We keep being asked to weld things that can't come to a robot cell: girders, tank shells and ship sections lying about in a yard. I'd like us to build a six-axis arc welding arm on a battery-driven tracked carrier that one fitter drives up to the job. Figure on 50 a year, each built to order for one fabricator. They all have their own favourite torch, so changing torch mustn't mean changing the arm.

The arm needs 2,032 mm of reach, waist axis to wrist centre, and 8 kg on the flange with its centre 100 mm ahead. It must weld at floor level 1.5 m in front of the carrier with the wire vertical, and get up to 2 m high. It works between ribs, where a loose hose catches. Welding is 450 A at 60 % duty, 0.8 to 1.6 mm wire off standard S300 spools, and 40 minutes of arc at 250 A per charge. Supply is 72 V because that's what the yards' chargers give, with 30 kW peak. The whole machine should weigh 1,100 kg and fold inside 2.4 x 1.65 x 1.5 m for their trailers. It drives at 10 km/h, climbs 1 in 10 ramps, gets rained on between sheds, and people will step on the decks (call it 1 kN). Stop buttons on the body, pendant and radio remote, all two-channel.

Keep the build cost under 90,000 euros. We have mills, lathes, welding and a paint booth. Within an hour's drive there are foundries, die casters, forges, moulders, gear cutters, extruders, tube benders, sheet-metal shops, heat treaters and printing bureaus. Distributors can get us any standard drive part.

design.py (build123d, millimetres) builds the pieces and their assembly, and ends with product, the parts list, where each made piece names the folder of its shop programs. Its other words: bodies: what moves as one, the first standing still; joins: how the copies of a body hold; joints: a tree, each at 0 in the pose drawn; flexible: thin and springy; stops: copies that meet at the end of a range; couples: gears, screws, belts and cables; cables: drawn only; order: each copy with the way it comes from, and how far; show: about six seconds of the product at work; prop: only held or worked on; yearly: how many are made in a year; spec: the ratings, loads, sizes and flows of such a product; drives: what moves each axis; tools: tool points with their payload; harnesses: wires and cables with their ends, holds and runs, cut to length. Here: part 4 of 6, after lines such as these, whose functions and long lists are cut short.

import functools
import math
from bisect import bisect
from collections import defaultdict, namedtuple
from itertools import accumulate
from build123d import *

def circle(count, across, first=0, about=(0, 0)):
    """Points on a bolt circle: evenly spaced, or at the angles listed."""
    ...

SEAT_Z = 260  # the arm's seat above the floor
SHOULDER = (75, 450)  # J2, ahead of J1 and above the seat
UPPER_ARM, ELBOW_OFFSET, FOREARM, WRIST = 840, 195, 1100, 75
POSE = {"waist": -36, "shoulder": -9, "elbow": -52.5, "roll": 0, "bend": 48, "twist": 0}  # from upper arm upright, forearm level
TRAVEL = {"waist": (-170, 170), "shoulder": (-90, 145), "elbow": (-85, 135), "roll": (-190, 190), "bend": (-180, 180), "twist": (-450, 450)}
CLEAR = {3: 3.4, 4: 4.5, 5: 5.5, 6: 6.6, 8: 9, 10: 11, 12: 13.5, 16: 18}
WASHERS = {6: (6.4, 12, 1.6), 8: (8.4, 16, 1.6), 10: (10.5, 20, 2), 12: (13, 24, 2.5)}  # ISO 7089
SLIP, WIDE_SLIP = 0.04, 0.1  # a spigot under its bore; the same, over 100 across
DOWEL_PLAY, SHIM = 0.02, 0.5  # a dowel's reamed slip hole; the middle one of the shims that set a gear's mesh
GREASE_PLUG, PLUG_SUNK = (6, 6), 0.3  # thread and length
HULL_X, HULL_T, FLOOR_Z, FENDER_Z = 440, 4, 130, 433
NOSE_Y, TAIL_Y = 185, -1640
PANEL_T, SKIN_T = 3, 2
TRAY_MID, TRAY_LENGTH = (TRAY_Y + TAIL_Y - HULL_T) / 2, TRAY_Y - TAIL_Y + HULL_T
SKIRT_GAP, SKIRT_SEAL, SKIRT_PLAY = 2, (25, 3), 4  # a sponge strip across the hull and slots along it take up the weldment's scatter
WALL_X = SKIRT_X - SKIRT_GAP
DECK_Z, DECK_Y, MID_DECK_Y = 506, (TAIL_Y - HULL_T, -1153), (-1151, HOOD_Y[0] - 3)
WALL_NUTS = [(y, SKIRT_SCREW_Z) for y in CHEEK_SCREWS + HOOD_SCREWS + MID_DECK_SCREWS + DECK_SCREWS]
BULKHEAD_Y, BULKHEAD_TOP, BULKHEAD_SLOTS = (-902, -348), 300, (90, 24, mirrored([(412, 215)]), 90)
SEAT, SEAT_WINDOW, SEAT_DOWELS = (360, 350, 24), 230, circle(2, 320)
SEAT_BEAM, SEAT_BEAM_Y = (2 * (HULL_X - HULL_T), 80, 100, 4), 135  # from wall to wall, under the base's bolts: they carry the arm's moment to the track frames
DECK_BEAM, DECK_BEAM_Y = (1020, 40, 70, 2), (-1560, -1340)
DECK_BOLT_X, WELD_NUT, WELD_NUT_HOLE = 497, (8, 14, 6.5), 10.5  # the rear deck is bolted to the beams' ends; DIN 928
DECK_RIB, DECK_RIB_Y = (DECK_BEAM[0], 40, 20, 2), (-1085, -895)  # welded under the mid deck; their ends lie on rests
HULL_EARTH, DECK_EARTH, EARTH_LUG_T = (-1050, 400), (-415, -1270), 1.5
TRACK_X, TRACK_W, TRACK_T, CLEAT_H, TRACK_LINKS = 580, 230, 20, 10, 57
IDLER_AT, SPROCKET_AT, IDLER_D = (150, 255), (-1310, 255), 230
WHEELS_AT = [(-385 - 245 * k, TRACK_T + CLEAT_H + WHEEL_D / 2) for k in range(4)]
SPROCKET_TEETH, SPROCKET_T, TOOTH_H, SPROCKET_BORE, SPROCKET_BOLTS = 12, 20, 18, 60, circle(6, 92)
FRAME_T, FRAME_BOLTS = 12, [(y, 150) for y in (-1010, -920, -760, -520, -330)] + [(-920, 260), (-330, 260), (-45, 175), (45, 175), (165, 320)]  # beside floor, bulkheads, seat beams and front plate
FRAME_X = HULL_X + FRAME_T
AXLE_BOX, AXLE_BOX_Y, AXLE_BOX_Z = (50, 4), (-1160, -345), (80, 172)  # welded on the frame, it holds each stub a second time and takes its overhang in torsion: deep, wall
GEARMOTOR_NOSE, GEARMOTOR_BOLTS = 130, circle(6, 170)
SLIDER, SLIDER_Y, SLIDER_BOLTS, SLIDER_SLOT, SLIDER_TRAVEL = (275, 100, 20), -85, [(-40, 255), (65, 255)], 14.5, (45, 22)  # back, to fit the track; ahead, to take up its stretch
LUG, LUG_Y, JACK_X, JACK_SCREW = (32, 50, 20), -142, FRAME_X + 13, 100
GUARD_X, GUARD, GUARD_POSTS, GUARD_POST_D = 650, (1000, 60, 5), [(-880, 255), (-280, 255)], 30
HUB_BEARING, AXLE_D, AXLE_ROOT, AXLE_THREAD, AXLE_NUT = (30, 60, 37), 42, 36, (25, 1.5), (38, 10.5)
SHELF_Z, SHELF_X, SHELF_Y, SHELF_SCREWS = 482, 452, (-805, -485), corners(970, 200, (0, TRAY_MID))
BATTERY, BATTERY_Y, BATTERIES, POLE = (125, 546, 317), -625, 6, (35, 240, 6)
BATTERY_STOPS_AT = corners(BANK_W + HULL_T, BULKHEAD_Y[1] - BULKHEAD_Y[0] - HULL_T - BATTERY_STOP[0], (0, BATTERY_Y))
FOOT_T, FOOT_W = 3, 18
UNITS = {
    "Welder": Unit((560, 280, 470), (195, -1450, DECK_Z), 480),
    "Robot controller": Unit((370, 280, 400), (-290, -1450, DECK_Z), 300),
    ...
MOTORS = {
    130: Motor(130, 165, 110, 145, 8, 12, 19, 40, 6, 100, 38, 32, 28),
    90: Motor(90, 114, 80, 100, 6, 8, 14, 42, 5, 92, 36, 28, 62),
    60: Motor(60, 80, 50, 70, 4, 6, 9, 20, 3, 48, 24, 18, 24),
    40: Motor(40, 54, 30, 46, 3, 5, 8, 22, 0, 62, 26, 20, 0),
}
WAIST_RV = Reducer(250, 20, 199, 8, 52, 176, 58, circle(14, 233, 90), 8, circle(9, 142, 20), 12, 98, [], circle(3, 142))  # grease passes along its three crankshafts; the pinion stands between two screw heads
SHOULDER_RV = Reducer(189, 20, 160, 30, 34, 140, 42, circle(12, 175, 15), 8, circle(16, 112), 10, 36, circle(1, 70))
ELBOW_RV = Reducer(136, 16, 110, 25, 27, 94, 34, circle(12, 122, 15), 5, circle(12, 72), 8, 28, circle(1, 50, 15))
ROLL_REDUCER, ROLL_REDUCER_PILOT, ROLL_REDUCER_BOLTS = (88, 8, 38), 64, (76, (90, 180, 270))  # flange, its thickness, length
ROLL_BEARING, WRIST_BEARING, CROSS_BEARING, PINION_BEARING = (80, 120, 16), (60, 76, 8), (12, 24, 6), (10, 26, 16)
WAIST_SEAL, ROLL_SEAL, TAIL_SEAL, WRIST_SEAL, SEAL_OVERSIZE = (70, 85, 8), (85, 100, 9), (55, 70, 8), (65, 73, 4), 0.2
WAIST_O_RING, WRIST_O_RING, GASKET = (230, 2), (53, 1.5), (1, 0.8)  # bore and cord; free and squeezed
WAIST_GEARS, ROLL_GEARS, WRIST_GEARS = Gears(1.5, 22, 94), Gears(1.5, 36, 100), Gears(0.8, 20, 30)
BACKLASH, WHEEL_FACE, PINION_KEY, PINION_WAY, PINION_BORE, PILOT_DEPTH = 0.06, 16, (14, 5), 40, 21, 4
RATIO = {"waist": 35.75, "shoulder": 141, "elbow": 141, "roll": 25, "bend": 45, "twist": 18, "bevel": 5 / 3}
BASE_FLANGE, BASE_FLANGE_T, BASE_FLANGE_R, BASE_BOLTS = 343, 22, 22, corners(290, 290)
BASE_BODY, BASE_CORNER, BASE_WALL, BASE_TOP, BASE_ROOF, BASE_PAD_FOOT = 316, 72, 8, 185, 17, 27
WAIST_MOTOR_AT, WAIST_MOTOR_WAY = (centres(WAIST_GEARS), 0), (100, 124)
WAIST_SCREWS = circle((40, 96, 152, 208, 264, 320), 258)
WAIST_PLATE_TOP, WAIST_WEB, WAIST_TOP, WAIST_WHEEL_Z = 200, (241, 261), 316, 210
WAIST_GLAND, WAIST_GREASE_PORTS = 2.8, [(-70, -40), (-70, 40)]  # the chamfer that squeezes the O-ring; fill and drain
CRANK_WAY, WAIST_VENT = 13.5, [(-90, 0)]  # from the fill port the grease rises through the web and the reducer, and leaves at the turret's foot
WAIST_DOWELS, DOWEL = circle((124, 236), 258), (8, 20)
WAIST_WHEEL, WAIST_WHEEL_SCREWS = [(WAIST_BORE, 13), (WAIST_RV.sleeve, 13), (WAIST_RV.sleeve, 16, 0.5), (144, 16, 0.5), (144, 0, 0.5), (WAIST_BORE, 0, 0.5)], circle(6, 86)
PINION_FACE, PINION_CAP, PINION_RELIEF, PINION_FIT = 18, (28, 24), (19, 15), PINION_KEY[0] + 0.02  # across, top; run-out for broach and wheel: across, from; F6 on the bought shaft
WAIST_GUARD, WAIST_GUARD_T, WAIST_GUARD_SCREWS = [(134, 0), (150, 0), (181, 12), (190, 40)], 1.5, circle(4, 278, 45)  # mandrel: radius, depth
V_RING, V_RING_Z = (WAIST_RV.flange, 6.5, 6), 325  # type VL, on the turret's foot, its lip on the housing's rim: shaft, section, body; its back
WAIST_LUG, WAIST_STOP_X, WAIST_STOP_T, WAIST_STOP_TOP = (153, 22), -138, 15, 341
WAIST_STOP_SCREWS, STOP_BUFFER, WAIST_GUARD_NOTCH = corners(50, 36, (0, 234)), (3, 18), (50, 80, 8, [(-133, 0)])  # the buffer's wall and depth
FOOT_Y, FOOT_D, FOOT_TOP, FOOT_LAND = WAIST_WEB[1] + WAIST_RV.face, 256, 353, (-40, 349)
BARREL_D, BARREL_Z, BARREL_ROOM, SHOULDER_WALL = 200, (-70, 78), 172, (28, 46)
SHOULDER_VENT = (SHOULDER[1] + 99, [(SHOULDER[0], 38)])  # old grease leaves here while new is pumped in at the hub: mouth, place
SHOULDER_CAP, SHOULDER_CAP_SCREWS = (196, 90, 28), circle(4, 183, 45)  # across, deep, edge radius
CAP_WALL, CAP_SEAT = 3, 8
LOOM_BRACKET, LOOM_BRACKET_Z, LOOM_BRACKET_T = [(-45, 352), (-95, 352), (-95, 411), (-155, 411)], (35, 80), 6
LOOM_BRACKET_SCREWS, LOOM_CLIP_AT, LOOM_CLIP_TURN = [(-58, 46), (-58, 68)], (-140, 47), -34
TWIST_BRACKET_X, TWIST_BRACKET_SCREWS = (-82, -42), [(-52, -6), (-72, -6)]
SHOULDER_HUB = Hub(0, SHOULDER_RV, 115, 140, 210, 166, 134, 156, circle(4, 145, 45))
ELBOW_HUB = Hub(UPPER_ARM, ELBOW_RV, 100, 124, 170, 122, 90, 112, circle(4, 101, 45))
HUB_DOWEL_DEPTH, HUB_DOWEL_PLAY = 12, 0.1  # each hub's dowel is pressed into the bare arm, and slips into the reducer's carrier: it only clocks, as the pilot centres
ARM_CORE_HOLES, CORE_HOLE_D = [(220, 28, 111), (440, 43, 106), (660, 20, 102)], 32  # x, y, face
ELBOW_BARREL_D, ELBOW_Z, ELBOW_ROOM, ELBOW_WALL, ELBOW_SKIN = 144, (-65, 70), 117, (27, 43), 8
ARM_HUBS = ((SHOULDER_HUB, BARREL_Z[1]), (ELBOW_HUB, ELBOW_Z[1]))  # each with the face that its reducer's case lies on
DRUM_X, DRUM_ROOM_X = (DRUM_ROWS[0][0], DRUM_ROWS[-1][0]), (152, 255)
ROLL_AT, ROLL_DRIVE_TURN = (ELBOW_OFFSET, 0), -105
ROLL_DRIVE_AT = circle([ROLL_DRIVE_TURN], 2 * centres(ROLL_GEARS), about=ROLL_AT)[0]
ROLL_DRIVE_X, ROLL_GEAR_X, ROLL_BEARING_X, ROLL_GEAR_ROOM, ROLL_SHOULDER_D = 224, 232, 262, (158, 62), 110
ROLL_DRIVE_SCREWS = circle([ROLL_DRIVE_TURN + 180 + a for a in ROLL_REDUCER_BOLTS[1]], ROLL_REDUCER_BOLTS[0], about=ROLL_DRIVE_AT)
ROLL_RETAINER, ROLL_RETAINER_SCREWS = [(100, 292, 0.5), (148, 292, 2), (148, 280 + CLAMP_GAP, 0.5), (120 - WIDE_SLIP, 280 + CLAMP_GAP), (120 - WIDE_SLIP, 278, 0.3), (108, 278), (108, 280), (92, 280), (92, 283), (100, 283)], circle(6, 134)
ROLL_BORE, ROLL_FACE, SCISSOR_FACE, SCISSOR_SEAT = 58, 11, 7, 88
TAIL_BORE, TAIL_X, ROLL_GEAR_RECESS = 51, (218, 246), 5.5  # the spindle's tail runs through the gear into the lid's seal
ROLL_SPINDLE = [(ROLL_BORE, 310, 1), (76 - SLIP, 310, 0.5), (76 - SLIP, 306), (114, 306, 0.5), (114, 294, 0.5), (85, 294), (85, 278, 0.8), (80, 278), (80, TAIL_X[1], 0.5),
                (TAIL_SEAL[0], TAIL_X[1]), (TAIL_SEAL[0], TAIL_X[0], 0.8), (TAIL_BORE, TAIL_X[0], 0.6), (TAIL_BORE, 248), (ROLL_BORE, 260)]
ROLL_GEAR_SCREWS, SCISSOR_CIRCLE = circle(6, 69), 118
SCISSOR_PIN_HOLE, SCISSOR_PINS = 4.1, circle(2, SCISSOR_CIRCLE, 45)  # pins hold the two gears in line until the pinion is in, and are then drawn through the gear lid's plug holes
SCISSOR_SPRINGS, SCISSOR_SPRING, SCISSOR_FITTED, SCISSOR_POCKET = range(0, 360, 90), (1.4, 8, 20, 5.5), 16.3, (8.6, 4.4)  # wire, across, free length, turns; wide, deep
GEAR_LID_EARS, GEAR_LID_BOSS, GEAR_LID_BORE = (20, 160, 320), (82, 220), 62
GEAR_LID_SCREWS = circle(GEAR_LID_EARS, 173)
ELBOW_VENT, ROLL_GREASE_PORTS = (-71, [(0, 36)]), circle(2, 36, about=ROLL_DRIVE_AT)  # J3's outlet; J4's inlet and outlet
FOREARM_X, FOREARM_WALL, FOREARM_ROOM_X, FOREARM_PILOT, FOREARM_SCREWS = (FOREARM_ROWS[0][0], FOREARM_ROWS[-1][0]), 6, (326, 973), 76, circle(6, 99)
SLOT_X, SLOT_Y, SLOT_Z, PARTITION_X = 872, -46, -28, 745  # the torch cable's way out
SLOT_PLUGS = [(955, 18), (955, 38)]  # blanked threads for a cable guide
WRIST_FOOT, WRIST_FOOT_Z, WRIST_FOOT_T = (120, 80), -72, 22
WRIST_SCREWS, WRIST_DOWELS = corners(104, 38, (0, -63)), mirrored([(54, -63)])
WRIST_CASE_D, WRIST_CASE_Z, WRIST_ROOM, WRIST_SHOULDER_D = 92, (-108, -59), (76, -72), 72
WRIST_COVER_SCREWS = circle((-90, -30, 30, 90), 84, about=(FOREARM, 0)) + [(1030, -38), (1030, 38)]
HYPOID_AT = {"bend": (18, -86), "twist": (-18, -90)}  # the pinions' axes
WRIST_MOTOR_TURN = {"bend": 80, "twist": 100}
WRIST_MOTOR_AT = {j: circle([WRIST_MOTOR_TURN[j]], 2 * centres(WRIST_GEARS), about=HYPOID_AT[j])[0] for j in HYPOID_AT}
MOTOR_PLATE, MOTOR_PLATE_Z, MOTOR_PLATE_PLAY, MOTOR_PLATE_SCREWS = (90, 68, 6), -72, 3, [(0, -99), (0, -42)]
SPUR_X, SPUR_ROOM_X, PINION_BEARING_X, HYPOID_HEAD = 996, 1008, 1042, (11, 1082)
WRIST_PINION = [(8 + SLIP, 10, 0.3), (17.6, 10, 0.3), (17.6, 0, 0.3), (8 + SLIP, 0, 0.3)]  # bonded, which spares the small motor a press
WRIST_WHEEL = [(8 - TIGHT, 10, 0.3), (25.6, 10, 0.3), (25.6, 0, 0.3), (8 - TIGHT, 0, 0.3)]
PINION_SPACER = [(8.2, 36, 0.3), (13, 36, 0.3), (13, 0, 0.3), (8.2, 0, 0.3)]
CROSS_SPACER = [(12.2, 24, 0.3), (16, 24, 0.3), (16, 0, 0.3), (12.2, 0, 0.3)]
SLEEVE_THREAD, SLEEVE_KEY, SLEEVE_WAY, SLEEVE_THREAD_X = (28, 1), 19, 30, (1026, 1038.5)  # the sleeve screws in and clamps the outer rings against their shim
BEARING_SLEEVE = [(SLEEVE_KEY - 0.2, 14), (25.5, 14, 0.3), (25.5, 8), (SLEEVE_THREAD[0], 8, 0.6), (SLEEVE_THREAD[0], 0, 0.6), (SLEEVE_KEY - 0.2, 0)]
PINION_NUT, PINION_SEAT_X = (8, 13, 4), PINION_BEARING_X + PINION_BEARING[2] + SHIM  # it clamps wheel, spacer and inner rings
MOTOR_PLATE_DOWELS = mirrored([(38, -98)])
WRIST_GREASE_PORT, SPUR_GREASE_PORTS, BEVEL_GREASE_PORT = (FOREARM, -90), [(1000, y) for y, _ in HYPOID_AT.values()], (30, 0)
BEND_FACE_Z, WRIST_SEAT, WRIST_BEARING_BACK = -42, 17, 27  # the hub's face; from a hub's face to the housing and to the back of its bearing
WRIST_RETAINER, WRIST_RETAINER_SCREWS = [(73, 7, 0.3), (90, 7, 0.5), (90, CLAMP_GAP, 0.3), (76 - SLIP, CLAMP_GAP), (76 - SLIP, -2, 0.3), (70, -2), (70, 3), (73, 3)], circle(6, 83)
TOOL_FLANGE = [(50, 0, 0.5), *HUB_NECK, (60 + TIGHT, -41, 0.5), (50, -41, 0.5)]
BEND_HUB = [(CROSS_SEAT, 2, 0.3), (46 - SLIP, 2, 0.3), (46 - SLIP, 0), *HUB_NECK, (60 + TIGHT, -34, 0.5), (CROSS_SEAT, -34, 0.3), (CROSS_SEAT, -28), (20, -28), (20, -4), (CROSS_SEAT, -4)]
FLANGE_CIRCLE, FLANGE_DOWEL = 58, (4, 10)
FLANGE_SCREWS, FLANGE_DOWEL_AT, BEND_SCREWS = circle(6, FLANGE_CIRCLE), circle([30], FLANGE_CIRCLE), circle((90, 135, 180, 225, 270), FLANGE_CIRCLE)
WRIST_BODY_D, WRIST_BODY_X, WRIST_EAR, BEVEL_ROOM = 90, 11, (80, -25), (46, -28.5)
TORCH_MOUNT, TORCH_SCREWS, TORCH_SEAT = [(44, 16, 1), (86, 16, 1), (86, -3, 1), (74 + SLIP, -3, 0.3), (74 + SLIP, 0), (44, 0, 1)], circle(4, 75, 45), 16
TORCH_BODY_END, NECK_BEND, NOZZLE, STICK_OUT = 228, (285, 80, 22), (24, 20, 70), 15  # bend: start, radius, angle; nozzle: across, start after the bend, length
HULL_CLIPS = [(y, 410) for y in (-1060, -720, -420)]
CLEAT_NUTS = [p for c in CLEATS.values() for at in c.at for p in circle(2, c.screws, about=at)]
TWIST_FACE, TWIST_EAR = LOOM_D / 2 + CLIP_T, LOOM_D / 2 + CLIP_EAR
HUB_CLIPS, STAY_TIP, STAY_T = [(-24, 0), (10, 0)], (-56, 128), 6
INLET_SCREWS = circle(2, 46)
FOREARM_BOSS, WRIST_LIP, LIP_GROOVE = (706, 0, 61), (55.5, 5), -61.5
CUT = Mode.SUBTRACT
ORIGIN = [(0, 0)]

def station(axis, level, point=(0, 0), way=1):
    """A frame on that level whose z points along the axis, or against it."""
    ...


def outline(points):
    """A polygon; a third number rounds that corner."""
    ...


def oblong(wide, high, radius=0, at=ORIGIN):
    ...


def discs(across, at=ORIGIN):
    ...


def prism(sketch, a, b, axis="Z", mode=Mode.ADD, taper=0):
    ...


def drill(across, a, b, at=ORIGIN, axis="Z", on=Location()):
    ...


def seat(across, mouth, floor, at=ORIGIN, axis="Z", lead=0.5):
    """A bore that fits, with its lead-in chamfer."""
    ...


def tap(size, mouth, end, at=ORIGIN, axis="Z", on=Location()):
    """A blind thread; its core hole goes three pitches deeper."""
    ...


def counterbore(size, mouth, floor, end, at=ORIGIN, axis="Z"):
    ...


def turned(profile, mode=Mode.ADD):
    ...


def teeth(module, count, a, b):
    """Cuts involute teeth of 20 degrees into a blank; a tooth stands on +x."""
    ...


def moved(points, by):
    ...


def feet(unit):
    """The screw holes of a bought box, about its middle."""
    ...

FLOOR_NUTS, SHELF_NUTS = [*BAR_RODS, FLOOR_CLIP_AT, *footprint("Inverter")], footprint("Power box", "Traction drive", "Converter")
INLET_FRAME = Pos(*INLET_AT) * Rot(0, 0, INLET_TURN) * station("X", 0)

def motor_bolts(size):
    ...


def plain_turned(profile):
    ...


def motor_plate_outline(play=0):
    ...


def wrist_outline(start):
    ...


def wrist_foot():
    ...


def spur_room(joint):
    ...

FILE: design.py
def make_wrist_housing():
    start, axis = FOREARM_X[1], [(FOREARM, 0)]
    with BuildPart() as housing:
        prism(wrist_foot(), start, start + WRIST_FOOT_T, "X")
        prism(wrist_outline(start + WRIST_FOOT_T), *WRIST_CASE_Z)
        seat(WRIST_BEARING[1], WRIST_CASE_Z[1], BEND_FACE_Z - WRIST_BEARING_BACK - SHIM, axis)
        drill(WRIST_SHOULDER_D, *WRIST_CASE_Z, axis)
        drill(WRIST_ROOM[0], WRIST_CASE_Z[0], WRIST_ROOM[1], axis)
        tap(3, WRIST_CASE_Z[1], WRIST_CASE_Z[1] - 7, moved(WRIST_RETAINER_SCREWS, axis[0]))
        tap(3, WRIST_CASE_Z[0], WRIST_CASE_Z[0] + 7, WRIST_COVER_SCREWS)
        for joint, at in HYPOID_AT.items():
            prism(spur_room(joint), start, SPUR_ROOM_X, "X", CUT)
            drill(SLEEVE_WAY, SPUR_ROOM_X, SLEEVE_THREAD_X[0], [at], "X")
            drill(SLEEVE_THREAD[0], *SLEEVE_THREAD_X, [at], "X")
            drill(SLEEVE_THREAD[0] - SLEEVE_THREAD[1], SLEEVE_THREAD_X[1], PINION_BEARING_X, [at], "X")
            drill(PINION_BEARING[1], PINION_BEARING_X, PINION_SEAT_X, [at], "X")
            drill(PINION_BORE, PINION_BEARING_X, HYPOID_HEAD[1], [at], "X")
        drill(CLEAR[5], start, start + WRIST_FOOT_T, WRIST_SCREWS, "X")
        drill(FLANGE_DOWEL[0] + 0.05, start, start + WRIST_FOOT_T, WRIST_DOWELS, "X")
        tap(3, start, start + 7, MOTOR_PLATE_SCREWS, "X")
        drill(FLANGE_DOWEL[0], start, start + FLANGE_DOWEL[1] / 2, MOTOR_PLATE_DOWELS, "X")
        drill(GREASE_PLUG[0], -WRIST_CASE_D, WRIST_CASE_D, [WRIST_GREASE_PORT], "Y")
        drill(GREASE_PLUG[0], WRIST_FOOT_Z - WRIST_FOOT[1] / 2, HYPOID_AT["twist"][1], SPUR_GREASE_PORTS)
    return housing.part


def wrist_cover_outline():
    return wrist_outline(FOREARM_X[1] + WRIST_FOOT_T + 2) - discs(CLEAR[3], WRIST_COVER_SCREWS)


def make_wrist_cover():
    with BuildPart() as cover:
        prism(wrist_cover_outline(), -PANEL_T, 0)
    return cover.part


def make_wrist_gasket():
    with BuildPart() as gasket:
        prism(wrist_cover_outline() - discs(WRIST_ROOM[0], [(FOREARM, 0)]), -GASKET[0], 0)
    return gasket.part


def make_motor_plate():
    motor, thick = MOTORS[40], MOTOR_PLATE[2]
    with BuildPart() as plate:
        prism(motor_plate_outline(), -thick, 0)
        for at in WRIST_MOTOR_AT.values():
            seat(motor.pilot, -thick, 0, [at])
            drill(motor.screw, -thick, 0, moved(motor_bolts(40), at))
        drill(CLEAR[3], -thick, 0, MOTOR_PLATE_SCREWS)
        drill(FLANGE_DOWEL[0] + DOWEL_PLAY, -thick, 0, MOTOR_PLATE_DOWELS)
    return plate.part


def wrist_spur(profile, count):
    with BuildPart() as gear:
        turned(profile)
        teeth(WRIST_GEARS.module, count, 0, profile[0][1])
    return gear.part


def make_wrist_pinion():
    return wrist_spur(WRIST_PINION, WRIST_GEARS.pinion)


def make_wrist_wheel():
    return wrist_spur(WRIST_WHEEL, WRIST_GEARS.wheel)


def make_pinion_spacer():
    return plain_turned(PINION_SPACER)


def make_cross_spacer():
    return plain_turned(CROSS_SPACER)


def make_bearing_sleeve():
    with BuildPart() as sleeve:
        turned(BEARING_SLEEVE)
        prism(outline(circle(6, SLEEVE_KEY / math.cos(math.pi / 6))), 0, BEARING_SLEEVE[0][1], mode=CUT)
    return sleeve.part


def make_wrist_retainer():
    with BuildPart() as retainer:
        turned(WRIST_RETAINER)
        drill(CLEAR[3], 0, WRIST_RETAINER[0][1], WRIST_RETAINER_SCREWS)
    return retainer.part


def make_bend_hub():
    with BuildPart() as hub:
        turned(BEND_HUB)
        tap(4, 0, -9, BEND_SCREWS)
    return hub.part


def wrist_ring():
    """The wrist body seen along the twist axis: a ring, squared off toward the bend hub."""
    ear = oblong(WRIST_EAR[0], -BEND_FACE_Z, at=[(0, BEND_FACE_Z / 2)])
    with BuildSketch(mode=Mode.PRIVATE) as ring:
        add((discs(WRIST_BODY_D) & oblong(100, 100, at=[(0, BEND_FACE_Z + 50)])) + ear)
        fillet([v for v in ring.vertices() if WRIST_EAR[1] < v.Y < -1], 11)
    return ring.sketch


def wrist_ear():
    return discs(WRIST_EAR[0]) - oblong(100, 100, at=[(50, 0)]) + oblong(WRIST_BODY_X, WRIST_EAR[0], at=[(WRIST_BODY_X / 2, 0)])


def make_wrist_body():
    front = WRIST - WRIST_SEAT
    with BuildPart() as wrist:
        prism(wrist_ring(), WRIST_BODY_X, front, "X")
        prism(wrist_ear(), BEND_FACE_Z, WRIST_EAR[1])
        seat(WRIST_BEARING[1], front, WRIST - WRIST_BEARING_BACK - SHIM, axis="X")
        drill(WRIST_SHOULDER_D, front, WRIST_BODY_X + WRIST_LIP[1], axis="X")
        seat(WRIST_LIP[0], WRIST_BODY_X + WRIST_LIP[1], WRIST_BODY_X - 0.5, axis="X")
        seat(BEVEL_ROOM[0], BEND_FACE_Z, BEVEL_ROOM[1])
        counterbore(4, WRIST_EAR[1], WRIST_EAR[1] - 4.5, BEND_FACE_Z, BEND_SCREWS)
        tap(3, front, front - 7, WRIST_RETAINER_SCREWS, "X")
        drill(GREASE_PLUG[0], -WRIST_BODY_D, WRIST_BODY_D, [BEVEL_GREASE_PORT], "Y")
    return wrist.part


def make_tool_flange():
    with BuildPart() as flange:
        turned(TOOL_FLANGE)
        tap(4, 0, -8, FLANGE_SCREWS)
        drill(FLANGE_DOWEL[0], 0, -FLANGE_DOWEL[1] / 2, FLANGE_DOWEL_AT)
    return flange.part


# ---------------------------------------------------------------- torch (z from the tool flange's face)
def make_torch_mount():
    with BuildPart() as mount:
        turned(TORCH_MOUNT)
        counterbore(4, TORCH_SEAT, 10, 0, FLANGE_SCREWS)
        drill(FLANGE_DOWEL[0] + 0.1, TORCH_SEAT, 0, FLANGE_DOWEL_AT)
        tap(4, TORCH_SEAT, TORCH_SEAT - 10, TORCH_SCREWS)
    return mount.part


def make_collision_sensor():
    bellows = [(d - 3 * k, 62 + 6 * k + 3 * i) for k in range(4) for i, d in enumerate((54, 46))]
    with BuildPart() as sensor:
        turned([(0, TORCH_SEAT - 3), (44 - SLIP, TORCH_SEAT - 3, 0.5), (44 - SLIP, TORCH_SEAT), (86, TORCH_SEAT), (86, TORCH_SEAT + 8, 1), (66, TORCH_SEAT + 8), (66, 60, 3), *bellows, (36, 90), (0, 90)])
        drill(CLEAR[4], TORCH_SEAT, TORCH_SEAT + 8, TORCH_SCREWS)
    return sensor.part


def make_torch_body():
    with BuildPart() as torch:
        revolve(Plane.XZ * outline([(0, 90), (19, 90), (29, 125, 60), (29, 175, 60), (22, 205), (22, 210), (19, 210), (19, TORCH_BODY_END, 3), (0, TORCH_BODY_END)]), Axis.Z)
    return torch.part


NECK_END = Pos(0, -NECK_BEND[1], NECK_BEND[0]) * Rot(NECK_BEND[2], 0, 0) * Pos(0, NECK_BEND[1], NOZZLE[1])

def make_torch_neck():
    start, radius, angle = NECK_BEND
    with BuildPart() as neck:
        with BuildLine(Plane.YZ) as path:
            FilletPolyline((0, TORCH_BODY_END), (0, start + radius * math.tan(math.radians(angle / 2))), (NECK_END.position.Y, NECK_END.position.Z), radius=radius)
        sweep(Pos(0, 0, TORCH_BODY_END) * (discs(22) - discs(5)), path.line)
    return neck.part


def make_gas_nozzle():
    across, _, long = NOZZLE
    return plain_turned([(15, long), (18, long), (across + 2, long - 25), (across + 2, 0, 1), (12, 0), (12, 8), (across - 3, 8), (across - 3, long - 25)])


def make_contact_tip():
    """With its gas diffuser and the wire that stands out of it."""
    long = NOZZLE[2]
    return plain_turned([(0, long + STICK_OUT), (1.2, long + STICK_OUT), (1.2, long - 1), (5, long - 1), (8, long - 10), (8, 38), (12, 36), (12, 0), (0, 0)])


def make_dowel(across, long):
    return plain_turned([(0, long), (across, long, 0.5), (across, 0, 0.5), (0, 0)])


# ---------------------------------------------------------------- placing: each copy with its body, its joins and its step of the order
PLACES, BODIES = defaultdict(list), defaultdict(list)
JOINS, JOINTS, COUPLES, DRIVES, ORDER = [], [], [], [], []
WORLD, UP = Location(), [0, 0, 1]


def point(frame, *local):
    return [round(v, 3) for v in (frame * Pos(*local)).position] if local else point(frame, 0, 0, 0)


def toward(frame, x=0, y=0, z=0):
    return [round(v, 6) for v in ((frame * Pos(x, y, z)).position - frame.position).normalized()]


def copy(piece, on, where):
    PLACES[piece].append(where)
    BODIES[on].append(name := f"{piece}-{len(PLACES[piece])}")
    return name


def joined(name, other, how):
    JOINS.append([name, other, how])
    return name


def put(names, way=None, travel=None, **more):
    return {"put": [names] if isinstance(names, str) else list(names), **({"from": way, "travel": travel} if way else {}), **more}


def group(name, steps, way, travel):
    return [{"group": name, "steps": steps}, put("@" + name, way, travel)]


def screws(piece, on, frame, axis, level, points, way=1):
    """The step that drives a pattern of screws whose heads bear on that level."""
    seats = [frame * station(axis, level, p, way) for p in points]
    return put([copy(piece, on, s) for s in seats], toward(seats[0], z=1), int(piece.rpartition("x")[2]) + 8)


def singly(step, travel, then=None):
    """A pattern's screws one at a time, where they stand round something; then: their way on from there."""
    return [put(name, path=[[v * travel for v in step["from"]], then]) if then else put(name, step["from"], travel) for name in step["put"]]


def clinch(host, axis, level, points, way=1, frame=WORLD, on="carrier", travel=60):
    """The step that presses nuts into a sheet's back, which lies on that level; way: toward the screws' heads."""
    seats = [frame * station(axis, level, p, way) for p in points]
    return put([joined(copy("Clinch nut", on, s), host, "press") for s in seats], toward(seats[0], z=-1), travel)


def plugs(on, frame, axis, level, points, way=1):
    """The step that closes grease ways whose mouths lie on that level."""
    seats = [frame * station(axis, level - way * PLUG_SUNK, p, way) for p in points]
    return put([copy("Grease plug", on, s) for s in seats], toward(seats[0], z=1), 30)


def sheet_screw(grip):
    """The screw that fills a clinch nut behind that much sheet."""
    return f"Button screw M6x{2 * math.ceil(grip / 2) + 4}"


def washered(size, long, on, frame, axis, level, points, way=1):
    seats = [frame * station(axis, level, p, way) for p in points]
    return [put([copy(f"Washer M{size}", on, s) for s in seats], toward(seats[0], z=1), 90), screws(f"Cap screw M{size}x{long}", on, frame, axis, level + way * WASHERS[size][2], points, way)]


def hinge(name, on, moves, frame, sense=1, **more):
    if name in TRAVEL:
        more["range"] = [end - POSE[name] for end in TRAVEL[name]]
    JOINTS.append({"name": name, "type": "hinge", "on": on, "moves": moves, "at": point(frame), "axis": toward(frame, z=sense), **more})


def bearing(kind, where, outer, inner):
    """outer, inner: each ring's body, and the copy that it is pressed into or onto, if it isn't clamped between shoulders."""
    rings = [copy(f"{kind} bearing {ring} ring", on, where) for ring, (on, *_) in (("outer", outer), ("inner", inner))]
    return [joined(ring, *host, "press") if host else ring for ring, (_, *host) in zip(rings, (outer, inner))]


def servo(size, joint, on, where, phase=0):
    """Stator, brake, encoder and rotor; the rotor turns on a hinge of its own."""
    parts = [copy(f"Motor {size} {part}", on, where) for part in ("stator", "brake", "encoder")] + [copy(f"Motor {size} rotor", f"{joint} rotor", where * Rot(0, 0, phase))]
    hinge(f"{joint} rotor", on, f"{joint} rotor", where)
    rated, peak, speed = RATINGS[joint]
    DRIVES.append({"joint": joint, "by": [parts[0], parts[3]], "rated": rated, "peak": peak, "speed": speed, "brake": True, **({"with": "bend"} if joint == "twist" else {})})
    return parts


def couple(follows, drive, ratio, follower, driver, **more):
    COUPLES.append({"follows": follows, "drive": drive, "ratio": ratio, "between": [follower, driver], **more})


def gland(thread, where, thick):
    return [put(copy(f"Gland M{thread}", "carrier", where), toward(where, z=1), 20), put(copy(f"Gland nut M{thread}", "carrier", where * Pos(0, 0, -thick - 6)), toward(where, z=-1), 20)]


def install(name, sheet=PANEL_T):
    """A bought box and its screws."""
    where = Pos(*UNITS[name].at)
    return [put(copy(name, "carrier", where), UP, 400), *singly(screws(sheet_screw(FOOT_T + sheet), "carrier", where, "Z", FOOT_T, feet(UNITS[name])), 500)]


# N m rated and peak, degrees a second: motor torque x ratio x efficiency, or the reducer's rating where that is less
# The tracks run only while the controller reports the arm stowed. Their drive ramps at 1.5 m/s2 and their brakes hold 250 N m each, so the carrier stays on its road wheels
RATINGS = {"waist": (480, 1340, 210), "shoulder": (784, 1960, 210), "elbow": (339, 613, 220), "roll": (36, 105, 430), "bend": (22, 66, 450), "twist": (15, 45, 720), "track": (180, 540, 1910)}

# the hull
SIDES = {"right": 1, "left": -1}
tub = copy("Hull tub", "carrier", WORLD)
ORDER += [put(tub), clinch(tub, "Z", FLOOR_Z - HULL_T, FLOOR_NUTS), clinch(tub, "X", -HULL_X, HULL_CLIPS), clinch(tub, "X", HULL_X, [HULL_EARTH], -1),
          put([joined(copy("Bulkhead", "carrier", Pos(0, y, 0)), tub, "weld") for y in BULKHEAD_Y], UP, 320),
          put([joined(copy("Battery stop", "carrier", Pos(*at, FLOOR_Z)), f"Bulkhead-{1 + (at[1] > BATTERY_Y)}", "weld") for at in BATTERY_STOPS_AT], UP, 320),
          put(joined(copy("Loom post", "carrier", Pos(TWIST_FACE, -TWIST_EAR / 2, FLOOR_Z)), tub, "weld"), UP, 320),
          put([joined(copy("Seat beam", "carrier", Pos(0, k * SEAT_BEAM_Y, SEAT_Z - SEAT[2] - SEAT_BEAM[2] / 2)), tub, "weld") for k in (1, -1)], UP, 320),
          put(joined(joined(copy("Arm seat", "carrier", Pos(0, 0, SEAT_Z)), "Seat beam-1", "weld"), "Seat beam-2", "weld"), UP, 220),
          put(joined(copy("Front plate", "carrier", Pos(0, NOSE_Y, 0)), tub, "weld"), [0, 1, 0], 30),
          put(joined(copy("Tail plate", "carrier", Pos(0, TAIL_Y, 0)), tub, "weld"), [0, -1, 0], 30)]
for hand, side in SIDES.items():
    tray = Pos(0, TRAY_MID, FENDER_Z) * Rot(0, 0, 90 - 90 * side)
    fender = joined(copy("Fender", "carrier", tray), tub, "weld")
    wall = joined(copy("Side wall", "carrier", Pos(side * (WALL_X - HULL_T / 2), 0, 0)), fender, "weld")
    ORDER += [*group(f"{hand} fender", [put(fender), clinch(fender, "Z", FENDER_Z - PANEL_T, [p for p in SHELF_SCREWS + CLEAT_NUTS if p[0] * side > 0])], [side, 0, 0], 100),
              *group(f"{hand} wall", [put(wall), clinch(wall, "X", side * (WALL_X - HULL_T), WALL_NUTS, side)], UP, 150),
              put(joined(copy("Tray rim", "carrier", tray), fender, "weld"), UP, 150),
              put([joined(copy("Deck rest", "carrier", Pos(0, y, 0) * Rot(0, 0, 90 - 90 * side)), fender, "weld") for y in DECK_RIB_Y], UP, 150)]
for k, y in enumerate(DECK_BEAM_Y, 1):
    beam = joined(joined(copy("Deck beam", "carrier", Pos(0, y, FENDER_Z + DECK_BEAM[2] / 2)), "Fender-1", "weld"), "Fender-2", "weld")
    nuts = [put(joined(copy("Weld nut", "carrier", Pos(side * DECK_BOLT_X, y, DECK_Z - PANEL_T - DECK_BEAM[3])), beam, "weld"), [side, 0, 0], 30) for side in SIDES.values()]
    ORDER += group(f"deck beam {k}", [put(beam), *nuts], UP, 150)
ORDER.append(put([joined(copy("Rim trim", "carrier", tray), f"Tray rim-{k}", "clamp") for k, tray in enumerate(PLACES["Tray rim"], 1)], UP, 100))
ORDER += [put(joined(copy("Skirt seal", "carrier", Pos(side * (WALL_X + SKIRT_SEAL[1] / 2), 0, 0)), f"Side wall-{k}", "glue"), UP, 60) for k, side in enumerate(SIDES.values(), 1)]


def free_wheel(piece, name, where):
    """A road wheel or idler with its bearing, on its axle."""
    out, seat_end = toward(where, z=1), Pos(0, 0, HUB_BEARING[2] / 2)
    wheel = copy(piece, name, where)
    hinge(name, "carrier", name, where)
    return [*group(name, [put(wheel), put(bearing("Hub", where * seat_end.inverse(), [name, wheel], ["carrier"]), out, 60),
                          put(joined(copy("Circlip", name, where * seat_end), wheel, "snap"), out, 20)], out, 80),
            put(copy("Axle nut", "carrier", where * seat_end), out, 25)]


# the running gear
for hand, side in SIDES.items():
    out, lane, jack = [side, 0, 0], lambda at: station("X", side * TRACK_X, at, side), lambda y: station("Y", y, (side * JACK_X, IDLER_AT[1]), -1)
    frame = copy("Track frame", "carrier", Pos(side * (HULL_X + FRAME_T / 2), 0, 0))
    box = joined(copy("Axle box", "carrier", Pos(side * FRAME_X, sum(AXLE_BOX_Y) / 2, 0) * Rot(0, 0, 90 - 90 * side)), frame, "weld")
    stubs = [joined(joined(copy("Wheel axle", "carrier", lane(at)), frame, "weld"), box, "weld") for at in WHEELS_AT]
    lug = joined(copy("Tension lug", "carrier", Pos(side * FRAME_X, LUG_Y, IDLER_AT[1]) * Rot(0, 0, 90 - 90 * side)), frame, "weld")
    posts = [joined(copy("Guard post", "carrier", station("X", side * GUARD_X, at, side)), frame, "weld") for at in GUARD_POSTS]
    slider = copy("Idler slider", "carrier", Pos(side * (FRAME_X + SLIDER[2] / 2), 0, 0))
    idler_stub = joined(copy("Idler axle", "carrier", lane(IDLER_AT)), slider, "weld")
    drive_at, track = station("X", side * (HULL_X - HULL_T), SPROCKET_AT, side), f"{hand} track"
    gearmotor = [copy("Gearmotor case", "carrier", drive_at * Rot(0, 0, 90 - 90 * side)), copy("Gearmotor hub", track, drive_at)]
    sprocket = copy("Sprocket", track, lane(SPROCKET_AT))
    hinge(track, "carrier", track, lane(SPROCKET_AT))
    DRIVES.append({"joint": track, "by": gearmotor, **dict(zip(("rated", "peak", "speed"), RATINGS["track"])), "brake": True})
    ORDER += [*group(f"{hand} frame", [put(frame), put(box, out, 20), put(stubs, out, 70), put(lug, out, 20), put(posts, out, 20)], out, 320),
              screws("Cap screw M12x16", "carrier", WORLD, "X", side * (HULL_X - HULL_T), FRAME_BOLTS, -side),
              put(gearmotor, path=[[-side * 150, 0, 0], [0, 150, 0], [0, 0, 450]]),
              screws("Cap screw M10x30", "carrier", WORLD, "X", side * FRAME_X, moved(GEARMOTOR_BOLTS, SPROCKET_AT), side),
              put(sprocket, out, 180), screws("Cap screw M10x35", track, lane(SPROCKET_AT), "Z", SPROCKET_T / 2, SPROCKET_BOLTS),
              *group(f"{hand} slider", [put(slider), put(idler_stub, out, 30)], out, 300),
              *washered(12, 35, "carrier", WORLD, "X", side * (FRAME_X + SLIDER[2]), SLIDER_BOLTS, side),
              {"group": f"{hand} jack", "steps": [put(copy(f"Hex screw M12x{JACK_SCREW}", "carrier", jack(SLIDER_Y - JACK_SCREW))), put(copy("Nut M12", "carrier", jack(LUG_Y - LUG[2] / 2)), [0, 1, 0], JACK_SCREW)]},
              put(f"@{hand} jack", path=[[0, LUG_Y - LUG[2] / 2 - SLIDER_Y - 1, 0], [side * 300, 0, 0]])]
    for k, at in enumerate(WHEELS_AT, 1):
        ORDER += free_wheel("Road wheel", f"{hand} road wheel {k}", lane(at))
    ORDER += free_wheel("Idler", f"{hand} idler", lane(IDLER_AT))
    band = copy("Track", "carrier", Pos(side * TRACK_X, 0, 0))
    COUPLES.append({"follows": f"{hand} idler", "drive": track, "between": [BODIES[f"{hand} idler"][0], sprocket], "belt": band})
    ORDER += [put(band, in_place="wound"), put(copy("Track guard", "carrier", Pos(side * (GUARD_X + GUARD[2] / 2), 0, 0)), out, 100),
              screws("Cap screw M8x20", "carrier", WORLD, "X", side * (GUARD_X + GUARD[2]), GUARD_POSTS, side)]

# the links' frames
BASE = Pos(0, 0, SEAT_Z) * Rot(0, 0, 90)
WAIST = BASE * Rot(0, 0, POSE["waist"])
TURRET = WAIST * Rot(90, 0, 0)
ARM = TURRET * Pos(*SHOULDER) * Rot(0, 0, 90 - POSE["shoulder"])
ELBOW = ARM * Pos(UPPER_ARM, 0) * Rot(0, 0, POSE["elbow"] - 90)
FORE = ELBOW * Pos(0, ELBOW_OFFSET) * Rot(POSE["roll"], 0, 0)
HAND = FORE * Pos(FOREARM, 0) * Rot(0, 0, POSE["bend"])
TOOL = HAND * station("X", WRIST) * Rot(0, 0, POSE["twist"])
hinge("waist", "carrier", "turret", WAIST * Pos(0, 0, FOOT_Y - WAIST_RV.thick))
hinge("shoulder", "turret", "upper arm", ARM * Pos(0, 0, BARREL_Z[1]), -1)
hinge("elbow", "upper arm", "elbow", ELBOW * Pos(0, 0, ELBOW_Z[1]))
hinge("roll", "elbow", "forearm", FORE * station("X", ROLL_BEARING_X + ROLL_BEARING[2] / 2))
hinge("bend", "forearm", "wrist", HAND * Pos(0, 0, BEND_FACE_Z - WRIST_BEARING_BACK + WRIST_BEARING[2] / 2))
hinge("twist", "wrist", "flange", TOOL * Pos(0, 0, WRIST_BEARING[2] / 2 - WRIST_BEARING_BACK))

# J1: built from the turret downward, then set on the seat. The M8 x 12 screws here and in the upper arm's hubs are grease plugs.
DOWN = [0, 0, -1]
waist_rv, waist_motor_at, waist_phase = station("Z", FOOT_Y, way=-1), BASE * Pos(*WAIST_MOTOR_AT, BASE_TOP) * Rot(0, 0, 90), 90 + 180 / WAIST_GEARS.pinion
turret, plate = copy("Turret", "turret", TURRET), copy("Waist plate", "carrier", BASE)
waist_reducer = [copy("Waist reducer case", "turret", WAIST * waist_rv), copy("Waist reducer carrier", "carrier", BASE * waist_rv), copy("Waist centre tube", "waist wheel", BASE * waist_rv)]
waist_wheel = copy("Waist wheel", "waist wheel", BASE * Pos(0, 0, WAIST_WHEEL_Z))
hinge("waist wheel", "carrier", "waist wheel", BASE * Pos(0, 0, FOOT_Y - WAIST_RV.thick))
waist_motor = servo(90, "waist", "carrier", waist_motor_at, waist_phase)
waist_pinion_at = waist_motor_at * Pos(0, 0, MOTORS[90].reach - PINION_FACE) * Rot(0, 0, waist_phase)
waist_pinion = copy("Waist pinion", "waist rotor", waist_pinion_at)
couple("waist wheel", "waist", -RATIO["waist"], waist_reducer[2], waist_reducer[0], unit=True)
couple("waist rotor", "waist wheel", -WAIST_GEARS.wheel / WAIST_GEARS.pinion, waist_pinion, waist_wheel)
base = copy("Base", "carrier", BASE)
ORDER.append(put([joined(copy("Dowel 8x20", "carrier", Pos(*p, SEAT_Z - DOWEL[1] / 2)), "Arm seat-1", "press") for p in SEAT_DOWELS], UP, 320))
ORDER += group("waist", [
    put(turret), put(joined(copy("Waist seal", "turret", WAIST * Pos(0, 0, FOOT_Y + WAIST_RV.back + 1)), turret, "press"), DOWN, 30),
    put(joined(copy("V-ring", "turret", WAIST * Pos(0, 0, V_RING_Z)), turret, "press"), DOWN, 30), plugs("turret", TURRET, "Y", FOOT_LAND[1], WAIST_VENT),
    put(waist_reducer, DOWN, 30), screws("Cap screw M8x35", "turret", WAIST * waist_rv, "Z", WAIST_RV.thick, WAIST_RV.bolts),
    *group("waist housing", [put(copy("Waist housing", "carrier", BASE)), put(copy("Waist guard", "carrier", BASE * station("Z", WAIST_TOP + WAIST_GUARD_T / 2, way=-1)), UP, 60),
                             screws("Button screw M4x10", "carrier", BASE, "Z", WAIST_TOP + WAIST_GUARD_T, WAIST_GUARD_SCREWS),
                             put(copy("Waist stop", "carrier", BASE * Pos(WAIST_STOP_X, 0, 0)), DOWN, 150),
                             screws("Cap screw M10x30", "carrier", BASE, "X", WAIST_STOP_X - WAIST_STOP_T, WAIST_STOP_SCREWS, -1),
                             put(joined(copy("Stop buffer", "carrier", BASE * Pos(WAIST_STOP_X - WAIST_STOP_T / 2, 0, WAIST_STOP_TOP)), "Waist stop-1", "press"), UP, 30)], DOWN, 130),
    screws("Cap screw M12x40", "carrier", BASE, "Z", WAIST_WEB[0], WAIST_RV.out_bolts, -1),
    put(waist_wheel, DOWN, 40), screws("Cap screw M5x25", "waist wheel", BASE, "Z", WAIST_WHEEL_Z, WAIST_WHEEL_SCREWS, -1),
    *group("waist drive", [put(plate), put(joined(copy("Cable pipe", "carrier", BASE), plate, "press"), UP, 30),
                           put(joined(copy("Pipe liner", "carrier", BASE), "Cable pipe-1", "glue"), UP, 180), put(waist_motor, DOWN, 60),
                           screws("Cap screw M6x16", "carrier", waist_motor_at, "Z", -MOTORS[90].flange, motor_bolts(90), -1), put(waist_pinion, UP, 150),
                           screws("Cap screw M5x16", "waist rotor", waist_pinion_at, "Z", PINION_CAP[1], ORIGIN),
                           screws("Cap screw M8x12", "carrier", BASE, "Z", BASE_TOP, WAIST_GREASE_PORTS, -1),
                           put(copy("Waist O-ring", "carrier", BASE * Pos(0, 0, WAIST_PLATE_TOP + 0.4 * WAIST_O_RING[1])), UP, 170)], DOWN, 170),
    *group("base", [put(base), put([joined(copy("Dowel 8x20", "carrier", BASE * Pos(*p, BASE_TOP - DOWEL[1] / 2)), base, "press") for p in WAIST_DOWELS], UP, 20)], DOWN, 180),
    screws("Cap screw M10x50", "carrier", BASE, "Z", BASE_TOP - BASE_ROOF, WAIST_SCREWS, -1)], UP, 350)
ORDER += singly(screws("Cap screw M16x45", "carrier", BASE, "Z", BASE_FLANGE_T, BASE_BOLTS), 350)


def main_drive(joint, on, link, frame, r, size, wall, sense, case_screw, motor_screw):
    """A cycloidal reducer on one side of a barrel's wall and its motor on the other; wall: the motor's face and the reducer's."""
    name, face, motor_at = joint.capitalize(), Pos(0, 0, wall[1]), frame * Pos(0, 0, wall[0])
    reducer = [copy(f"{name} reducer case", on, frame * face), copy(f"{name} reducer carrier", "upper arm", link * face), copy(f"{name} reducer input", f"{joint} rotor", frame * face)]
    motor = servo(size, joint, on, motor_at)
    joined(reducer[2], motor[3], "press")  # the input gear is a keyed push fit, screwed to the shaft's end, and comes out with the motor
    couple(f"{joint} rotor", joint, sense * RATIO[joint], reducer[2], reducer[1], unit=True)
    return [put(reducer, toward(frame, z=1), 90), screws(case_screw, on, frame * face, "Z", r.thick, r.bolts),
            put(motor, toward(frame, z=-1), 190), screws(motor_screw, on, motor_at, "Z", -MOTORS[size].flange, motor_bolts(size), -1)]


# J2 and the upper arm
RIGHT, LEFT = toward(TURRET, z=1), toward(TURRET, z=-1)
upper_arm = copy("Upper arm", "upper arm", ARM)
hub_dowels = [joined(copy("Dowel 8x20", "upper arm", ARM * Pos(*p, case_face + hub.reducer.face + HUB_DOWEL_DEPTH - DOWEL[1])), upper_arm, "press")
              for hub, case_face in ARM_HUBS for p in moved(hub.reducer.dowels, (hub.x, 0))]
ORDER += [*main_drive("shoulder", "turret", ARM, TURRET * Pos(*SHOULDER) * Rot(0, 0, 180), SHOULDER_RV, 130, (SHOULDER_WALL[0], BARREL_Z[1]), -1, "Cap screw M8x35", "Cap screw M8x25"),
          plugs("turret", TURRET, "Y", *SHOULDER_VENT),
          put(copy("Shoulder cap", "turret", TURRET * station("Z", BARREL_Z[0], SHOULDER, -1)), LEFT, 100),
          screws("Cap screw M4x16", "turret", TURRET, "Z", BARREL_Z[0] - CAP_SEAT, moved(SHOULDER_CAP_SCREWS, SHOULDER), -1),
          put(copy("Loom bracket", "turret", TURRET), UP, 220), screws("Cap screw M6x16", "turret", TURRET, "Y", FOOT_LAND[1] + LOOM_BRACKET_T, LOOM_BRACKET_SCREWS),
          put(copy("Twist bracket", "turret", TURRET), UP, 220), screws("Cap screw M6x16", "turret", TURRET, "Y", FOOT_LAND[1] + LOOM_BRACKET_T, TWIST_BRACKET_SCREWS),
          *group("upper arm", [put(upper_arm), put(hub_dowels, LEFT, 30), put([joined(copy("Core plug", "upper arm", ARM * station("Z", z, (x, y), -1)), upper_arm, "press") for x, y, z in ARM_CORE_HOLES], LEFT, 25)], RIGHT, 60),
          *washered(10, 35, "upper arm", ARM, "Z", SHOULDER_HUB.web, SHOULDER_RV.out_bolts), screws("Cap screw M8x12", "upper arm", ARM, "Z", SHOULDER_HUB.web, ORIGIN),
          put(copy("Shoulder cover", "upper arm", ARM * Pos(0, 0, SHOULDER_HUB.outer)), RIGHT, 20), screws("Button screw M4x10", "upper arm", ARM, "Z", SHOULDER_HUB.outer, SHOULDER_HUB.screws)]

# J3
AHEAD, BEHIND, ELBOW_END = toward(ELBOW, x=1), toward(ELBOW, x=-1), ARM * Pos(UPPER_ARM, 0)
housing, INLET_SEAT = copy("Elbow housing", "elbow", ELBOW), ELBOW * INLET_FRAME
elbow_cover = copy("Elbow cover", "upper arm", ELBOW_END * Pos(0, 0, ELBOW_HUB.outer))
ORDER += [*group("elbow", [put(housing), put(copy("Elbow socket", "elbow", INLET_SEAT), toward(INLET_SEAT, z=1), 30), screws("Button screw M4x10", "elbow", INLET_SEAT, "Z", 4, INLET_SCREWS),
                           plugs("elbow", ELBOW, "X", *ELBOW_VENT, -1), plugs("elbow", ELBOW, "X", DRUM_X[1], ROLL_GREASE_PORTS),
                           *main_drive("elbow", "elbow", ELBOW_END, ELBOW, ELBOW_RV, 90, (ELBOW_WALL[0], ELBOW_Z[1]), -1, "Cap screw M5x25", "Cap screw M6x20")], LEFT, 80),
          *washered(8, 35, "upper arm", ELBOW_END, "Z", ELBOW_HUB.web, ELBOW_RV.out_bolts), screws("Cap screw M8x12", "upper arm", ELBOW_END, "Z", ELBOW_HUB.web, ORIGIN),
          *group("elbow cover", [put(elbow_cover), clinch(elbow_cover, "Z", ELBOW_HUB.outer - PANEL_T, HUB_CLIPS, frame=ELBOW_END, on="upper arm")], RIGHT, 50),
          screws("Button screw M4x10", "upper arm", ELBOW_END, "Z", ELBOW_HUB.outer, ELBOW_HUB.screws)]

# J4: the forearm with its spindle; from behind, the hollow gears, wound up and pinned, their lid and their drive. Only then are the two pins drawn, and their holes in the lid plugged
ROLL, SPINDLE = ELBOW * station("X", 0, ROLL_AT), FORE * station("X", 0)
spindle, retainer, forearm = copy("Roll spindle", "forearm", SPINDLE), copy("Roll retainer", "elbow", ROLL), copy("Forearm", "forearm", FORE)
roll_gear, SCISSOR = copy("Roll gear", "forearm", SPINDLE * Pos(0, 0, ROLL_GEAR_X)), SPINDLE * Pos(0, 0, ROLL_GEAR_X + ROLL_FACE)
gear_lid = copy("Gear lid", "elbow", ROLL)
roll_drive_at = ELBOW * station("X", ROLL_DRIVE_X, ROLL_DRIVE_AT) * Rot(0, 0, ROLL_DRIVE_TURN + 180)
roll_phase = Rot(0, 0, (180 + (ROLL_DRIVE_TURN - POSE["roll"]) * ROLL_GEARS.wheel) / ROLL_GEARS.pinion)
roll_motor_at = roll_drive_at * Pos(0, 0, -ROLL_REDUCER[2]) * Rot(0, 0, -90)
roll_reducer = [copy("Roll reducer case", "elbow", roll_drive_at), copy("Roll reducer output", "roll pinion", roll_drive_at * roll_phase), copy("Roll reducer input", "roll rotor", roll_drive_at * Rot(0, 0, -90))]
roll_pinion = joined(copy("Roll pinion", "roll pinion", roll_drive_at * Pos(0, 0, ROLL_GEAR_X - ROLL_DRIVE_X) * roll_phase), roll_reducer[1], "press")
hinge("roll pinion", "elbow", "roll pinion", roll_drive_at)
roll_motor = servo(60, "roll", "elbow", roll_motor_at)
joined(roll_reducer[2], roll_motor[3], "press")  # a keyed push fit
couple("roll pinion", "roll", -ROLL_GEARS.wheel / ROLL_GEARS.pinion, roll_pinion, roll_gear)
couple("roll rotor", "roll pinion", -RATIO["roll"], roll_reducer[2], roll_reducer[1], unit=True)
ORDER += [*group("forearm", [put(forearm), plugs("forearm", FORE, "Z", SLOT_Z, SLOT_PLUGS), put(spindle, BEHIND, 20), screws("Cap screw M6x16", "forearm", SPINDLE, "Z", ROLL_SPINDLE[4][1] + 6.5, FOREARM_SCREWS, -1),
                             *group("roll retainer", [put(retainer), put(joined(copy("Roll seal", "elbow", ROLL * Pos(0, 0, ROLL_RETAINER[-1][1])), retainer, "press"), AHEAD, 20)], BEHIND, 60),
                             put(bearing("Roll", ROLL * Pos(0, 0, ROLL_BEARING_X), ["elbow"], ["forearm"]), BEHIND, 45)], AHEAD, 60),
          *singly(screws("Cap screw M5x16", "elbow", ROLL, "Z", ROLL_RETAINER[0][1] - 6, ROLL_RETAINER_SCREWS), 80),
          *group("roll gears", [put(roll_gear), put([copy("Scissor spring", "forearm", SCISSOR * Rot(0, 0, turn) * station("Y", 0, (SCISSOR_CIRCLE / 2, 0))) for turn in SCISSOR_SPRINGS], AHEAD, 30),
                                put(copy("Scissor gear", "forearm", SCISSOR), AHEAD, 30)], BEHIND, 350),
          screws("Cap screw M5x20", "forearm", SPINDLE, "Z", ROLL_GEAR_X + ROLL_GEAR_RECESS, ROLL_GEAR_SCREWS, -1),
          *group("gear lid", [put(gear_lid), put(joined(copy("Tail seal", "elbow", ROLL * station("Z", GEAR_LID_BOSS[1] + TAIL_SEAL[2], way=-1)), gear_lid, "press"), BEHIND, 20),
                              put(joined(copy("Cable funnel", "elbow", ROLL), gear_lid, "glue"), BEHIND, 20)], BEHIND, 350),
          *singly(screws("Cap screw M4x16", "elbow", ROLL, "Z", ROLL_DRIVE_X, GEAR_LID_SCREWS, -1), 200),
          *group("roll drive", [put(roll_reducer), put(roll_pinion, AHEAD, 30)], BEHIND, 350),
          *singly(screws("Cap screw M5x25", "elbow", ELBOW, "X", ROLL_DRIVE_X - ROLL_REDUCER[1], ROLL_DRIVE_SCREWS, -1), 200),
          *singly(plugs("elbow", ROLL, "Z", ROLL_DRIVE_X, SCISSOR_PINS, -1), 200),
          put(roll_motor, BEHIND, 350), *singly(screws("Cap screw M4x12", "elbow", roll_motor_at, "Z", -MOTORS[60].flange, motor_bolts(60), -1), 200)]


def wrist_cartridge(name, hub, gear, turning, standing, face, clock):
    """A hub with retainer, seal, crossed roller bearing and ring gear: the same in J5 and J6. face: the hub's frame; clock: the housing's at the same place."""
    back = toward(face, z=-1)
    ring = copy("Wrist retainer", standing, clock * Pos(0, 0, -WRIST_SEAT))
    seal = joined(copy("Wrist seal", standing, clock * Pos(0, 0, WRIST_RETAINER[-1][1] - WRIST_SEAT)), ring, "press")
    return [put(hub), *group(f"{name} retainer", [put(ring), put(seal, toward(face, z=1), 15)], back, 45),
            put(bearing("Wrist", face * Pos(0, 0, -WRIST_BEARING_BACK), [standing], [turning, hub]), back, 35), put(joined(gear, hub, "press"), back, 25)]


# J5 and J6: the wrist is built on the bench
BEND = HAND * Pos(0, 0, BEND_FACE_Z)
BEND_CLOCK, TWIST_CLOCK, INWARD, OUTWARD = FORE * Pos(FOREARM, 0, BEND_FACE_Z), HAND * station("X", WRIST), toward(FORE, z=1), toward(FORE, z=-1)
wrist_housing, wrist_body = copy("Wrist housing", "forearm", FORE), copy("Wrist body", "wrist", HAND)
bend_hub, flange = copy("Bend hub", "wrist", BEND), copy("Tool flange", "flange", TOOL)
rings = {"bend": copy("Bend ring gear", "wrist", BEND), "twist": copy("Twist ring gear", "cross shaft", BEND)}
bevel_pinion, bevel_ring = copy("Bevel pinion", "cross shaft", BEND), copy("Bevel ring gear", "flange", TOOL)
hinge("cross shaft", "wrist", "cross shaft", BEND * Pos(0, 0, -16))
couple("cross shaft", "twist", RATIO["bevel"], bevel_pinion, bevel_ring, unit=True)
pinion_steps, motor_steps, wrist_motors = [], [], {}

for joint, at in HYPOID_AT.items():
    shaft_body, line, mesh = f"{joint} pinion", FORE * station("X", 0, at), Rot(0, 0, WRIST_MOTOR_TURN[joint])
    motor_at, phase = FORE * station("X", FOREARM_X[1] - MOTOR_PLATE[2], WRIST_MOTOR_AT[joint]), WRIST_MOTOR_TURN[joint] + 180 / WRIST_GEARS.pinion
    shaft = copy(f"{joint.capitalize()} hypoid pinion", shaft_body, line * Pos(0, 0, PINION_BEARING_X + PINION_BEARING[2]))
    wheel = joined(copy("Wrist wheel", shaft_body, line * Pos(0, 0, SPUR_X) * mesh), shaft, "press")
    hinge(shaft_body, "forearm", shaft_body, line * Pos(0, 0, PINION_BEARING_X + PINION_BEARING[2] / 2))
    wrist_motors[joint] = servo(40, joint, "forearm", motor_at, phase)
    pinion = joined(copy("Wrist pinion", f"{joint} rotor", FORE * station("X", SPUR_X, WRIST_MOTOR_AT[joint]) * Rot(0, 0, phase)), wrist_motors[joint][3], "glue")
    couple(shaft_body, "bend" if joint == "bend" else "cross shaft", RATIO[joint], shaft, rings[joint], unit=True)
    couple(f"{joint} rotor", shaft_body, -WRIST_GEARS.wheel / WRIST_GEARS.pinion, pinion, wheel)
    pinion_steps += [put(copy("Pinion shim", "forearm", line * Pos(0, 0, PINION_SEAT_X - SHIM)), BEHIND, 80),
                     *group(shaft_body, [put(shaft), put(bearing("Pinion", line * Pos(0, 0, PINION_BEARING_X), ["forearm"], [shaft_body]), BEHIND, 75),
                                         put(copy("Pinion spacer", shaft_body, line * Pos(0, 0, PINION_BEARING_X - PINION_SPACER[0][1])), BEHIND, 55)], BEHIND, 100),
                     put(copy("Bearing sleeve", "forearm", line * Pos(0, 0, PINION_BEARING_X - BEARING_SLEEVE[0][1])), BEHIND, 60), put(wheel, BEHIND, 25),
                     put(copy("Pinion nut", shaft_body, line * Pos(0, 0, SPUR_X - PINION_NUT[2])), BEHIND, 15)]
    motor_steps += [put(wrist_motors[joint], BEHIND, 30), screws("Cap screw M3x10", "forearm", motor_at, "Z", -MOTORS[40].flange, motor_bolts(40), -1), put(pinion, AHEAD, 20)]
ORDER.append(put([joined(copy("Dowel 4x10", "forearm", FORE * station("X", FOREARM_X[1] - FLANGE_DOWEL[1] / 2, at)), forearm, "press") for at in WRIST_DOWELS], AHEAD, 15))
ORDER += group("wrist", [
    put(wrist_housing), *[plugs("forearm", FORE, "Y", side * WRIST_CASE_D / 2, [WRIST_GREASE_PORT], side) for side in (1, -1)],
    plugs("forearm", FORE, "Z", WRIST_FOOT_Z - WRIST_FOOT[1] / 2, SPUR_GREASE_PORTS, -1), *pinion_steps,
    put(copy("Wrist shim", "forearm", BEND_CLOCK * Pos(0, 0, -WRIST_BEARING_BACK - SHIM)), INWARD, 50),
    *group("bend hub", [*wrist_cartridge("bend", bend_hub, rings["bend"], "wrist", "forearm", BEND, BEND_CLOCK),
                        put(bearing("Cross", BEND * Pos(0, 0, BEND_HUB[-1][1]), ["wrist", bend_hub], ["cross shaft"]), INWARD, 15),
                        put(copy("Cross shim", "cross shaft", BEND * Pos(0, 0, BEND_HUB[0][1])), INWARD, 15),
                        put(bevel_pinion, INWARD, 70), put(copy("Cross spacer", "cross shaft", BEND * Pos(0, 0, BEND_HUB[-3][1])), OUTWARD, 60),
                        put(bearing("Cross", BEND * Pos(0, 0, BEND_HUB[-3][1] - CROSS_BEARING[2]), ["wrist", bend_hub], ["cross shaft"]), OUTWARD, 35),
                        put(copy("Cross shim", "cross shaft", BEND * Pos(0, 0, BEND_HUB[-3][1] - CROSS_BEARING[2] - SHIM)), OUTWARD, 35), put(copy("Cross key", "cross shaft", BEND), toward(BEND, x=1), 50)], INWARD, 80),
    screws("Cap screw M3x12", "forearm", BEND_CLOCK, "Z", WRIST_RETAINER[0][1] - WRIST_SEAT, WRIST_RETAINER_SCREWS),
    put(rings["twist"], OUTWARD, 45), put(copy("Large washer M5", "cross shaft", BEND * Pos(0, 0, -58.2)), OUTWARD, 20), screws("Button screw M5x10", "cross shaft", BEND, "Z", -58.2, ORIGIN, -1),
    put(copy("Wrist gasket", "forearm", FORE * Pos(0, 0, WRIST_CASE_Z[0])), OUTWARD, 15), put(copy("Wrist cover", "forearm", FORE * Pos(0, 0, WRIST_CASE_Z[0] - GASKET[1])), OUTWARD, 15),
    screws("Cap screw M3x8", "forearm", FORE, "Z", WRIST_CASE_Z[0] - GASKET[1] - PANEL_T, WRIST_COVER_SCREWS, -1),
    put([joined(copy("Dowel 4x10", "forearm", FORE * station("X", FOREARM_X[1] - FLANGE_DOWEL[1] / 2, at)), wrist_housing, "press") for at in MOTOR_PLATE_DOWELS], BEHIND, 15),
    *group("wrist motors", [put(copy("Motor plate", "forearm", FORE * station("X", FOREARM_X[1]))), *motor_steps], BEHIND, 30),
    screws("Cap screw M3x12", "forearm", FORE, "X", FOREARM_X[1] - MOTOR_PLATE[2], MOTOR_PLATE_SCREWS, -1)], AHEAD, 140)
ORDER += [screws("Cap screw M5x30", "forearm", FORE, "X", FOREARM_X[1] + WRIST_FOOT_T, WRIST_SCREWS),
          put(wrist_body, INWARD, 110), screws("Cap screw M4x20", "wrist", HAND, "Z", WRIST_EAR[1] - 4.5, BEND_SCREWS),
          *[plugs("wrist", HAND, "Y", side * WRIST_BODY_D / 2, [BEVEL_GREASE_PORT], side) for side in (1, -1)],
          put(copy("Wrist shim", "wrist", TWIST_CLOCK * Pos(0, 0, -WRIST_BEARING_BACK - SHIM)), toward(TOOL, z=1), 30),
          *group("tool flange", [*wrist_cartridge("twist", flange, bevel_ring, "flange", "wrist", TOOL, TWIST_CLOCK), put(copy("Wrist O-ring", "flange", TOOL * Pos(0, 0, LIP_GROOVE)), toward(TOOL, z=-1), 10),
                                 put(joined(copy("Dowel 4x10", "flange", TOOL * Pos(*FLANGE_DOWEL_AT[0], -FLANGE_DOWEL[1] / 2)), flange, "press"), toward(TOOL, z=1), 15)], toward(TOOL, z=1), 60),
          screws("Cap screw M3x12", "wrist", TWIST_CLOCK, "Z", WRIST_RETAINER[0][1] - WRIST_SEAT, WRIST_RETAINER_SCREWS)]
